**Kick-off: slotted framing bar, 40 x 40 mm, 300 mm long**

Machine builders who buy our frames want short cross bars that they can bolt in themselves. Brackets, rails and panels must go anywhere along any of the four sides and be moved later without drilling. We expect to sell 100,000 bars a year.

**What it must fit**
- The 40 mm grid: 40 mm square outside, with a B10 slot centred on each side and a mouth of 10.0 to 10.4 mm.
- M8 hammer nuts: head 19 mm long, 9.8 mm wide and 4 mm thick, with 3 mm bevels. They clamp 6 mm below the outer face. Their screws end up to 12 mm below it.
- Cover strips that lie flush in a seat 12 mm wide and 1.5 mm deep.
- An M12 screw on the centre of each end, engaged over 25 mm and tightened to 25 N m. Builders cut this thread themselves. They also drill key holes by hand on the centre line of a side.

**Targets**
- Length 300 mm within 0.2 mm, because the bars set the size of the frame.
- Mass no more than 0.5 kg.
- A static pull of 3,000 N straight out of a slot, on one nut at mid-length, with the bar held at its ends. Sag under 0.5 mm and no lasting damage to the slot.
- Dry indoor use, handled with bare hands and wiped with neutral cleaner. No painting or touching up by the customer.
- Ex-works cost of no more than 6 euros a bar.

**Who makes it**
We are a general engineering manufacturer. We have machining, sheet metal, welding, moulding and surface treatment, and regular suppliers of castings, forgings, rolled and pressed sections, tooling and fasteners.

The designer's answer:

## What the pull does to the bar

I design for 3,500 N, which leaves some margin on the 3,000 N asked. It makes two separate load cases.

- **The whole bar bends.** Simply supported over 300 mm, the moment is 3,500 x 300 / 4 = 262,500 N mm.
- **The slot edges are pulled outward.** Each lip takes 1,750 N over the 9.8 mm width of one nut.

The end screw is a third case. At 25 N m it pulls about 25 / (0.2 x 0.012) = 10,400 N on whatever thread the bar offers.

## Getting four slots into half a kilogram

| Option | At the brief's limits | Result |
|---|---|---|
| Slots milled into solid aluminium bar | 0.71 kg left, and 215 cm³ of chips per bar | Too heavy; the cutting time works against the 6 euro aim |
| Roll-formed steel | 0.5 kg allows 212 mm² of steel; round a contour of about 315 mm that is strip 0.67 mm thick | Thinner than the depth of an M12 thread |
| Extruded aluminium, solid corners | 0.62 kg | Too heavy |
| Extruded aluminium, hollow corners | 0.45 kg | Chosen |

At 100,000 bars a year, about 45 tonnes, a hollow-section die is a small cost per bar. Slots, bore and cover-strip seats all come from the press with no cutting.

## Keeping the core attached

The nut needs an undercut wider than 19 mm, so I make it 20 mm. If its sides ran straight down to the floor, neighbouring slots would meet and cut the core loose from the corners. The lower sides therefore slope at 45 degrees. Between neighbouring slots they leave one diagonal web, 2 mm thick, from core to corner.

With the nut seated, its bevels clear the webs by about 1.5 mm.

The slot floor is a trade between screw room and core:

| Floor below face | Core across flats | Screw clearance | Metal outside a tapped M12 thread |
|---|---|---|---|
| 13 mm, B10 nominal | 14 mm | 1 mm | 1.0 mm |
| 12.5 mm, chosen | 15 mm | 0.5 mm | 1.5 mm |

A shallow V along each floor's centre line starts the builder's drill. It takes the metal outside the thread down to about 1.1 mm along that line.

## Lips that hold the nut

The lips are 6 mm deep, as the nuts require, and 4.5 mm deep at the mouth where the cover strip sits. The mouth is 10.2 mm, which gives a 9.8 mm nut 0.2 mm on each side.

Each corner has a hollow chamber: a round elbow 5.5 mm across, with a 3 mm wide arm reaching into each of the two lips. Skins of 1.5 mm remain above and below each arm. The average shear through the two skins is 1,750 / (2 x 1.5 x 9.8) = 60 MPa.

The radius at the lip root is the awkward choice. At 0.5 mm it leaves a flat seat 19 mm wide, exactly the nut's length. A 1 mm radius would ease the notch but cut the seat to 18 mm, and the nut's ends would ride up on the curve. I keep 0.5 mm, which leaves local yielding at the root well below the 3,000 N asked. The lips in the model that follows therefore need more metal there before I release the section for die-making, with the bar still within 0.5 kg when its walls come out at their thickest. Filling all eight arms and leaving only the round elbows would bring it to 0.54 kg, so how much of each arm to fill has still to be worked out, against both the yielding and the mass.

## Stiffness from the corners

The second moment is 21.3 cm⁴ for a solid square, less 7.4 for the slots, 4.6 for the chambers and 0.4 for the bore and outer corners. That leaves about 9 cm⁴, and a section modulus of 4.5 cm³.

- Bending stress: 262,500 / 4,500 = 58 MPa.
- Sag: 3,500 x 300³ / (48 x 70,000 x 90,000) = 0.31 mm.

The outside corners have a 3 mm radius, for bare hands.

## A bore that can be tapped as it comes

A round hole would take a full thread but leave the chips only the tap's own flutes. I use an 11 mm square with a low rib on each side, the crests hollowed to a 10 mm circle. The tap cuts into the ribs, and the square's corners reach about 1.6 mm beyond the thread to take chips.

The thread covers about half the circumference. Over 25 mm it shears at 10,400 / (0.5 x π x 12 x 25 x 0.875) = 25 MPa, which is low for this alloy, whose shear yield is about 170 / √3 = 98 MPa.

## Material, process and what they ask

| Piece | Material | Form | Finishing |
|---|---|---|---|
| Profile, 1 per product | Aluminium 6063-T6 | Extruded through a porthole die | Sawn, anodised 12 µm, ends milled to length and deburred |

6063 flows well through a die with thin walls and five voids, and ages to a proof strength of about 170 MPa. A stronger alloy such as 6082 is harder to push through such a section, and the bending stress doesn't call for it.

The die asks for these things:
- **One section throughout**, the same on all four sides, so that it cools straight.
- **Even walls.** The thinnest is 1.5 mm.
- **No sharp corners.** The least radius is 0.4 mm.
- **Slots that don't break the die's tongues.** Slot area over mouth squared is 179 / 104 = 1.7; I keep it under 3.

Anodising suits the indoor use and needs no paint. The voids are open at both ends, so they drain.

## Length is set last

Our production saw holds 0.3 mm, which misses the 0.2 mm asked. The bars are sawn 2 mm over length, anodised, then milled at both ends in one set-up to 300 mm within 0.1 mm. The milled edges are deburred, because the bars are handled with bare hands. The cost is bare metal on the two end faces. In a butt joint these are covered.

## Bought parts and assembly

The bar contains no bought parts and needs no assembly. Nuts, screws, cover strips and end caps are the builder's. In a frame the order is:
1. Tap the ends and drill the key holes.
2. Fit the end screws and slide their heads into the neighbouring bars. An M12 shank doesn't pass the 10.2 mm mouth, so these screws need a narrower neck under the head.
3. Square the frame and tighten it.
4. Add brackets with hammer nuts, then press in the cover strips.

## Check against the brief

| Target | Verdict |
|---|---|
| 40 mm square, four centred slots, mouth 10.0 to 10.4 mm | 40 mm and 10.2 mm as drawn; the press has yet to agree to hold the mouth within 0.2 mm |
| Hammer nut fits | The 19 mm head just fills its 19 mm seat, with no play; seating off centre and the quarter turn are to be gauged on the first section |
| Screw end 12 mm below face | Met: floor at 12.5 mm, though B10's nominal is 13 mm |
| Cover strip seat 12 x 1.5 mm | Met in nominal size; the 0.4 mm radii leave only about 0.1 mm of flat ledge on each side, so flush seating is to be tested |
| M12 end screw at 25 N m | 25 MPa in the thread; to be tested |
| Drilling on the centre line | Met: a V groove in all four floors |
| Length within 0.2 mm | Met: toleranced at 0.1 mm |
| Mass up to 0.5 kg | 0.45 kg as modelled; to be worked out again with the stronger lips and the walls at their thickest |
| Sag under 0.5 mm | Met: 0.31 mm in bending at 3,500 N |
| No lasting damage at 3,000 N | Not met: the lip root is estimated to yield from about 1,600 N; to be tested once the lips are stronger |
| Indoor use, neutral cleaner, no painting | Met along the bar by the film, which withstands about pH 5 to 8; the end faces are bare, and their milled edges are deburred for bare hands |
| 6 euros | Not costed; served by one extrusion with no machining except at the ends. Pressing, anodising and milling must be priced before the die is ordered |

Weak spots I accept, except for the yielding from 1,600 N and the clamping loads:
- The skin of the lip root is estimated to yield from about 1,600 N. The pull rating is therefore static; cycling loads must be shared among several nuts, and fatigue life is unproven.
- Hard tightening of a hammer nut can mark the lip tips, and an end screw's head presses with about 10,400 N on the lips of a neighbouring bar of this section. Both stay open: the stronger lips must be worked out for clamping too, and a torque set for the nuts, before release.
- Open slots make the bar much softer in twist than a closed tube of the same size.
- Hammer heads thicker than about 4.3 mm will jam on the webs.
- The film insulates, so earthing through a slot needs toothed nuts that bite through it.

design.py (build123d, millimetres) builds the pieces and their assembly, and ends with product, the parts list, where each made piece names the folder of its shop programs. Its other words: bodies: what moves as one, the first standing still; order: each copy with the way it comes from, and how far; stands: false if it is held, hung or bolted down; mounted: what a wall, door or bench holds; part_of: the larger machine; carries: the load of its use; yearly: how many are made in a year; spec: the ratings, loads, sizes and flows of such a product; tolerances: datums, sizes and fits that matter, by piece.

FILE: design.py
from math import hypot, isclose, radians, sqrt, tan

from build123d import *


SIDE = 40
LENGTH = 300
LENGTH_TOLERANCE = 0.1
CORNER_R = 3
EDGE_R = 0.4  # least radius of the extrusion die
FACES = 4

# T-slots: slot B10 on the 40 grid. Nuts 19 wide with bevels of 3 clear the webs:
# hammer heads turn in it up to 4.3 thick, and blocks slide in from the end up to 5.5 thick.
MOUTH = 10.2
LIP = 6
UNDERCUT = 20
SLOT_DEPTH = 12.5  # 0.5 under B10's nominal 13, which leaves a core of 15
WEB = 2  # at 45 degrees, between two slots
WEB_ROOT_R = 1.5
LIP_ROOT_R = 0.5  # leaves a flat seat 19 wide for the nut
STEP_WIDTH = 12  # seat of a cover strip
STEP_DEPTH = 1.5
GROOVE_DEPTH = 0.5  # starts a drill on the slot's centre line
GROOVE_ANGLE = 120

# Centre bore: B10 core, whose four ribs carry an M12 thread
CORE_D = 10
BORE_SQUARE = 11
RIB_ROOT = 5
RIB_FLANK_ANGLE = 55

# Corner chambers: a round elbow, with an arm into each lip
WALL = 1.5
ELBOW_D = 5.5
ELBOW_AT = 14.5
ARM_LENGTH = 6.5

HALF = SIDE / 2
FLOOR = HALF - SLOT_DEPTH
ARM_WIDTH = LIP - 2 * WALL
WEB_OFFSET = WEB / sqrt(2)

# Right half of the upper slot, from floor to face: across, up, radius
SLOT_CORNERS = [
    (0, FLOOR - GROOVE_DEPTH, EDGE_R),
    (GROOVE_DEPTH * tan(radians(GROOVE_ANGLE / 2)), FLOOR, EDGE_R),
    (FLOOR - WEB_OFFSET, FLOOR, WEB_ROOT_R),
    (UNDERCUT / 2, UNDERCUT / 2 + WEB_OFFSET, WEB_ROOT_R),
    (UNDERCUT / 2, HALF - LIP, LIP_ROOT_R),
    (MOUTH / 2, HALF - LIP, EDGE_R),
    (MOUTH / 2, HALF - STEP_DEPTH, EDGE_R),
    (STEP_WIDTH / 2, HALF - STEP_DEPTH, EDGE_R),
    (STEP_WIDTH / 2, HALF, EDGE_R),
]

MATERIAL = "aluminium 6063-T6"
FILM_UM = 12  # clear anodic film for indoor use
KG_PER_M = 1.495  # nominal mass

NUT_PULL = 3500
NUT_SEAT = (MOUTH + UNDERCUT) / 4  # from the slot's centre line to the middle of a lip's underside


def slot_section():
    """One T-slot, open upward."""
    with BuildSketch() as slot:
        with BuildLine():
            Polyline(*[(x, y) for x, y, _ in SLOT_CORNERS], (0, HALF))
            mirror(about=Plane.YZ)
        make_face()
    return slot.sketch


def bore_section():
    """The square bore, with a hollow-crested rib on each side."""
    rib_height = BORE_SQUARE - CORE_D
    with BuildSketch() as bore:
        Rectangle(BORE_SQUARE, BORE_SQUARE)
        with PolarLocations((BORE_SQUARE - rib_height) / 2, FACES):
            Trapezoid(RIB_ROOT, rib_height, RIB_FLANK_ANGLE, rotation=90, mode=Mode.SUBTRACT)
        Circle(CORE_D / 2)
        fillet(bore.vertices(), EDGE_R)
    return bore.sketch


def chamber_section():
    """The chamber of the upper right corner."""
    with BuildSketch() as chamber:
        with Locations((ELBOW_AT - ARM_LENGTH + ARM_WIDTH / 2, HALF - LIP / 2)):
            Circle(ARM_WIDTH / 2)
            Rectangle(ARM_LENGTH - ARM_WIDTH / 2, ARM_WIDTH, align=(Align.MIN, Align.CENTER))
        mirror(about=Plane(origin=(0, 0, 0), z_dir=(1, -1, 0)))
        with Locations((ELBOW_AT, ELBOW_AT)):
            Circle(ELBOW_D / 2)
        fillet(chamber.vertices().sort_by_distance((ELBOW_AT, ELBOW_AT))[:6], EDGE_R)  # the six corners round the elbow
    return chamber.sketch


def make_profile():
    slot, bore, chamber = slot_section(), bore_section(), chamber_section()
    with BuildPart() as profile:
        with BuildSketch(Plane.XZ) as outline:
            RectangleRounded(SIDE, SIDE, CORNER_R)
            with PolarLocations(0, FACES):
                add(slot, mode=Mode.SUBTRACT)
            for x, y, radius in SLOT_CORNERS:  # like corners lie equally far from the axis
                fillet([v for v in outline.vertices() if isclose(hypot(v.X, v.Y), hypot(x, y), abs_tol=1e-5)], radius)
            add(bore, mode=Mode.SUBTRACT)
            with PolarLocations(0, FACES):
                add(chamber, mode=Mode.SUBTRACT)
        extrude(amount=-LENGTH)  # bore and chambers run right through
    return profile.part


if __name__ == "__main__":
    profile = make_profile()
    assembly = Compound(children=[
        Location((0, 0, HALF)) * profile,  # Profile-1
    ])

product = {
    "name": "40 x 40 aluminium framing profile, slot 10",
    "yearly": 100000,
    "part_of": "machine frame",
    "pieces": {"Profile": {"folder": "profile", "material": MATERIAL, "finish": "anodised aluminium"}},
    "bodies": {"bar": ["Profile-1"]},
    "order": [{"put": ["Profile-1"]}],
    "stands": False,
    "mounted": ["Profile-1"],  # bolted into the frame by its ends
    "carries": [{"on": ["Profile-1"], "newtons": NUT_PULL, "way": [0, 0, 1]}],  # out of the upper slot
    "tolerances": {  # the ends set the frame's size in butt joints
        "Profile": {
            "datums": [[FLOOR, 0, FLOOR]],
            "features": [{"at": [FLOOR, LENGTH, FLOOR], "place": LENGTH_TOLERANCE}],
        },
    },
    "spec": {
        "size": [SIDE, LENGTH, SIDE],
        "grams": round(KG_PER_M * LENGTH),
        "loads": [  # the nut bears under both lips of the upper slot
            {"on": "Profile-1", "newtons": NUT_PULL / 2, "way": [0, 0, 1], "at": [x, LENGTH / 2, SIDE - LIP]}
            for x in (-NUT_SEAT, NUT_SEAT)
        ],
        "mates": [
            ["Profile-1", "slot B10", [x * HALF, LENGTH / 2, HALF + z * HALF], [x, 0, z]]
            for x, z in ((0, 1), (1, 0), (0, -1), (-1, 0))
        ],
    },
}
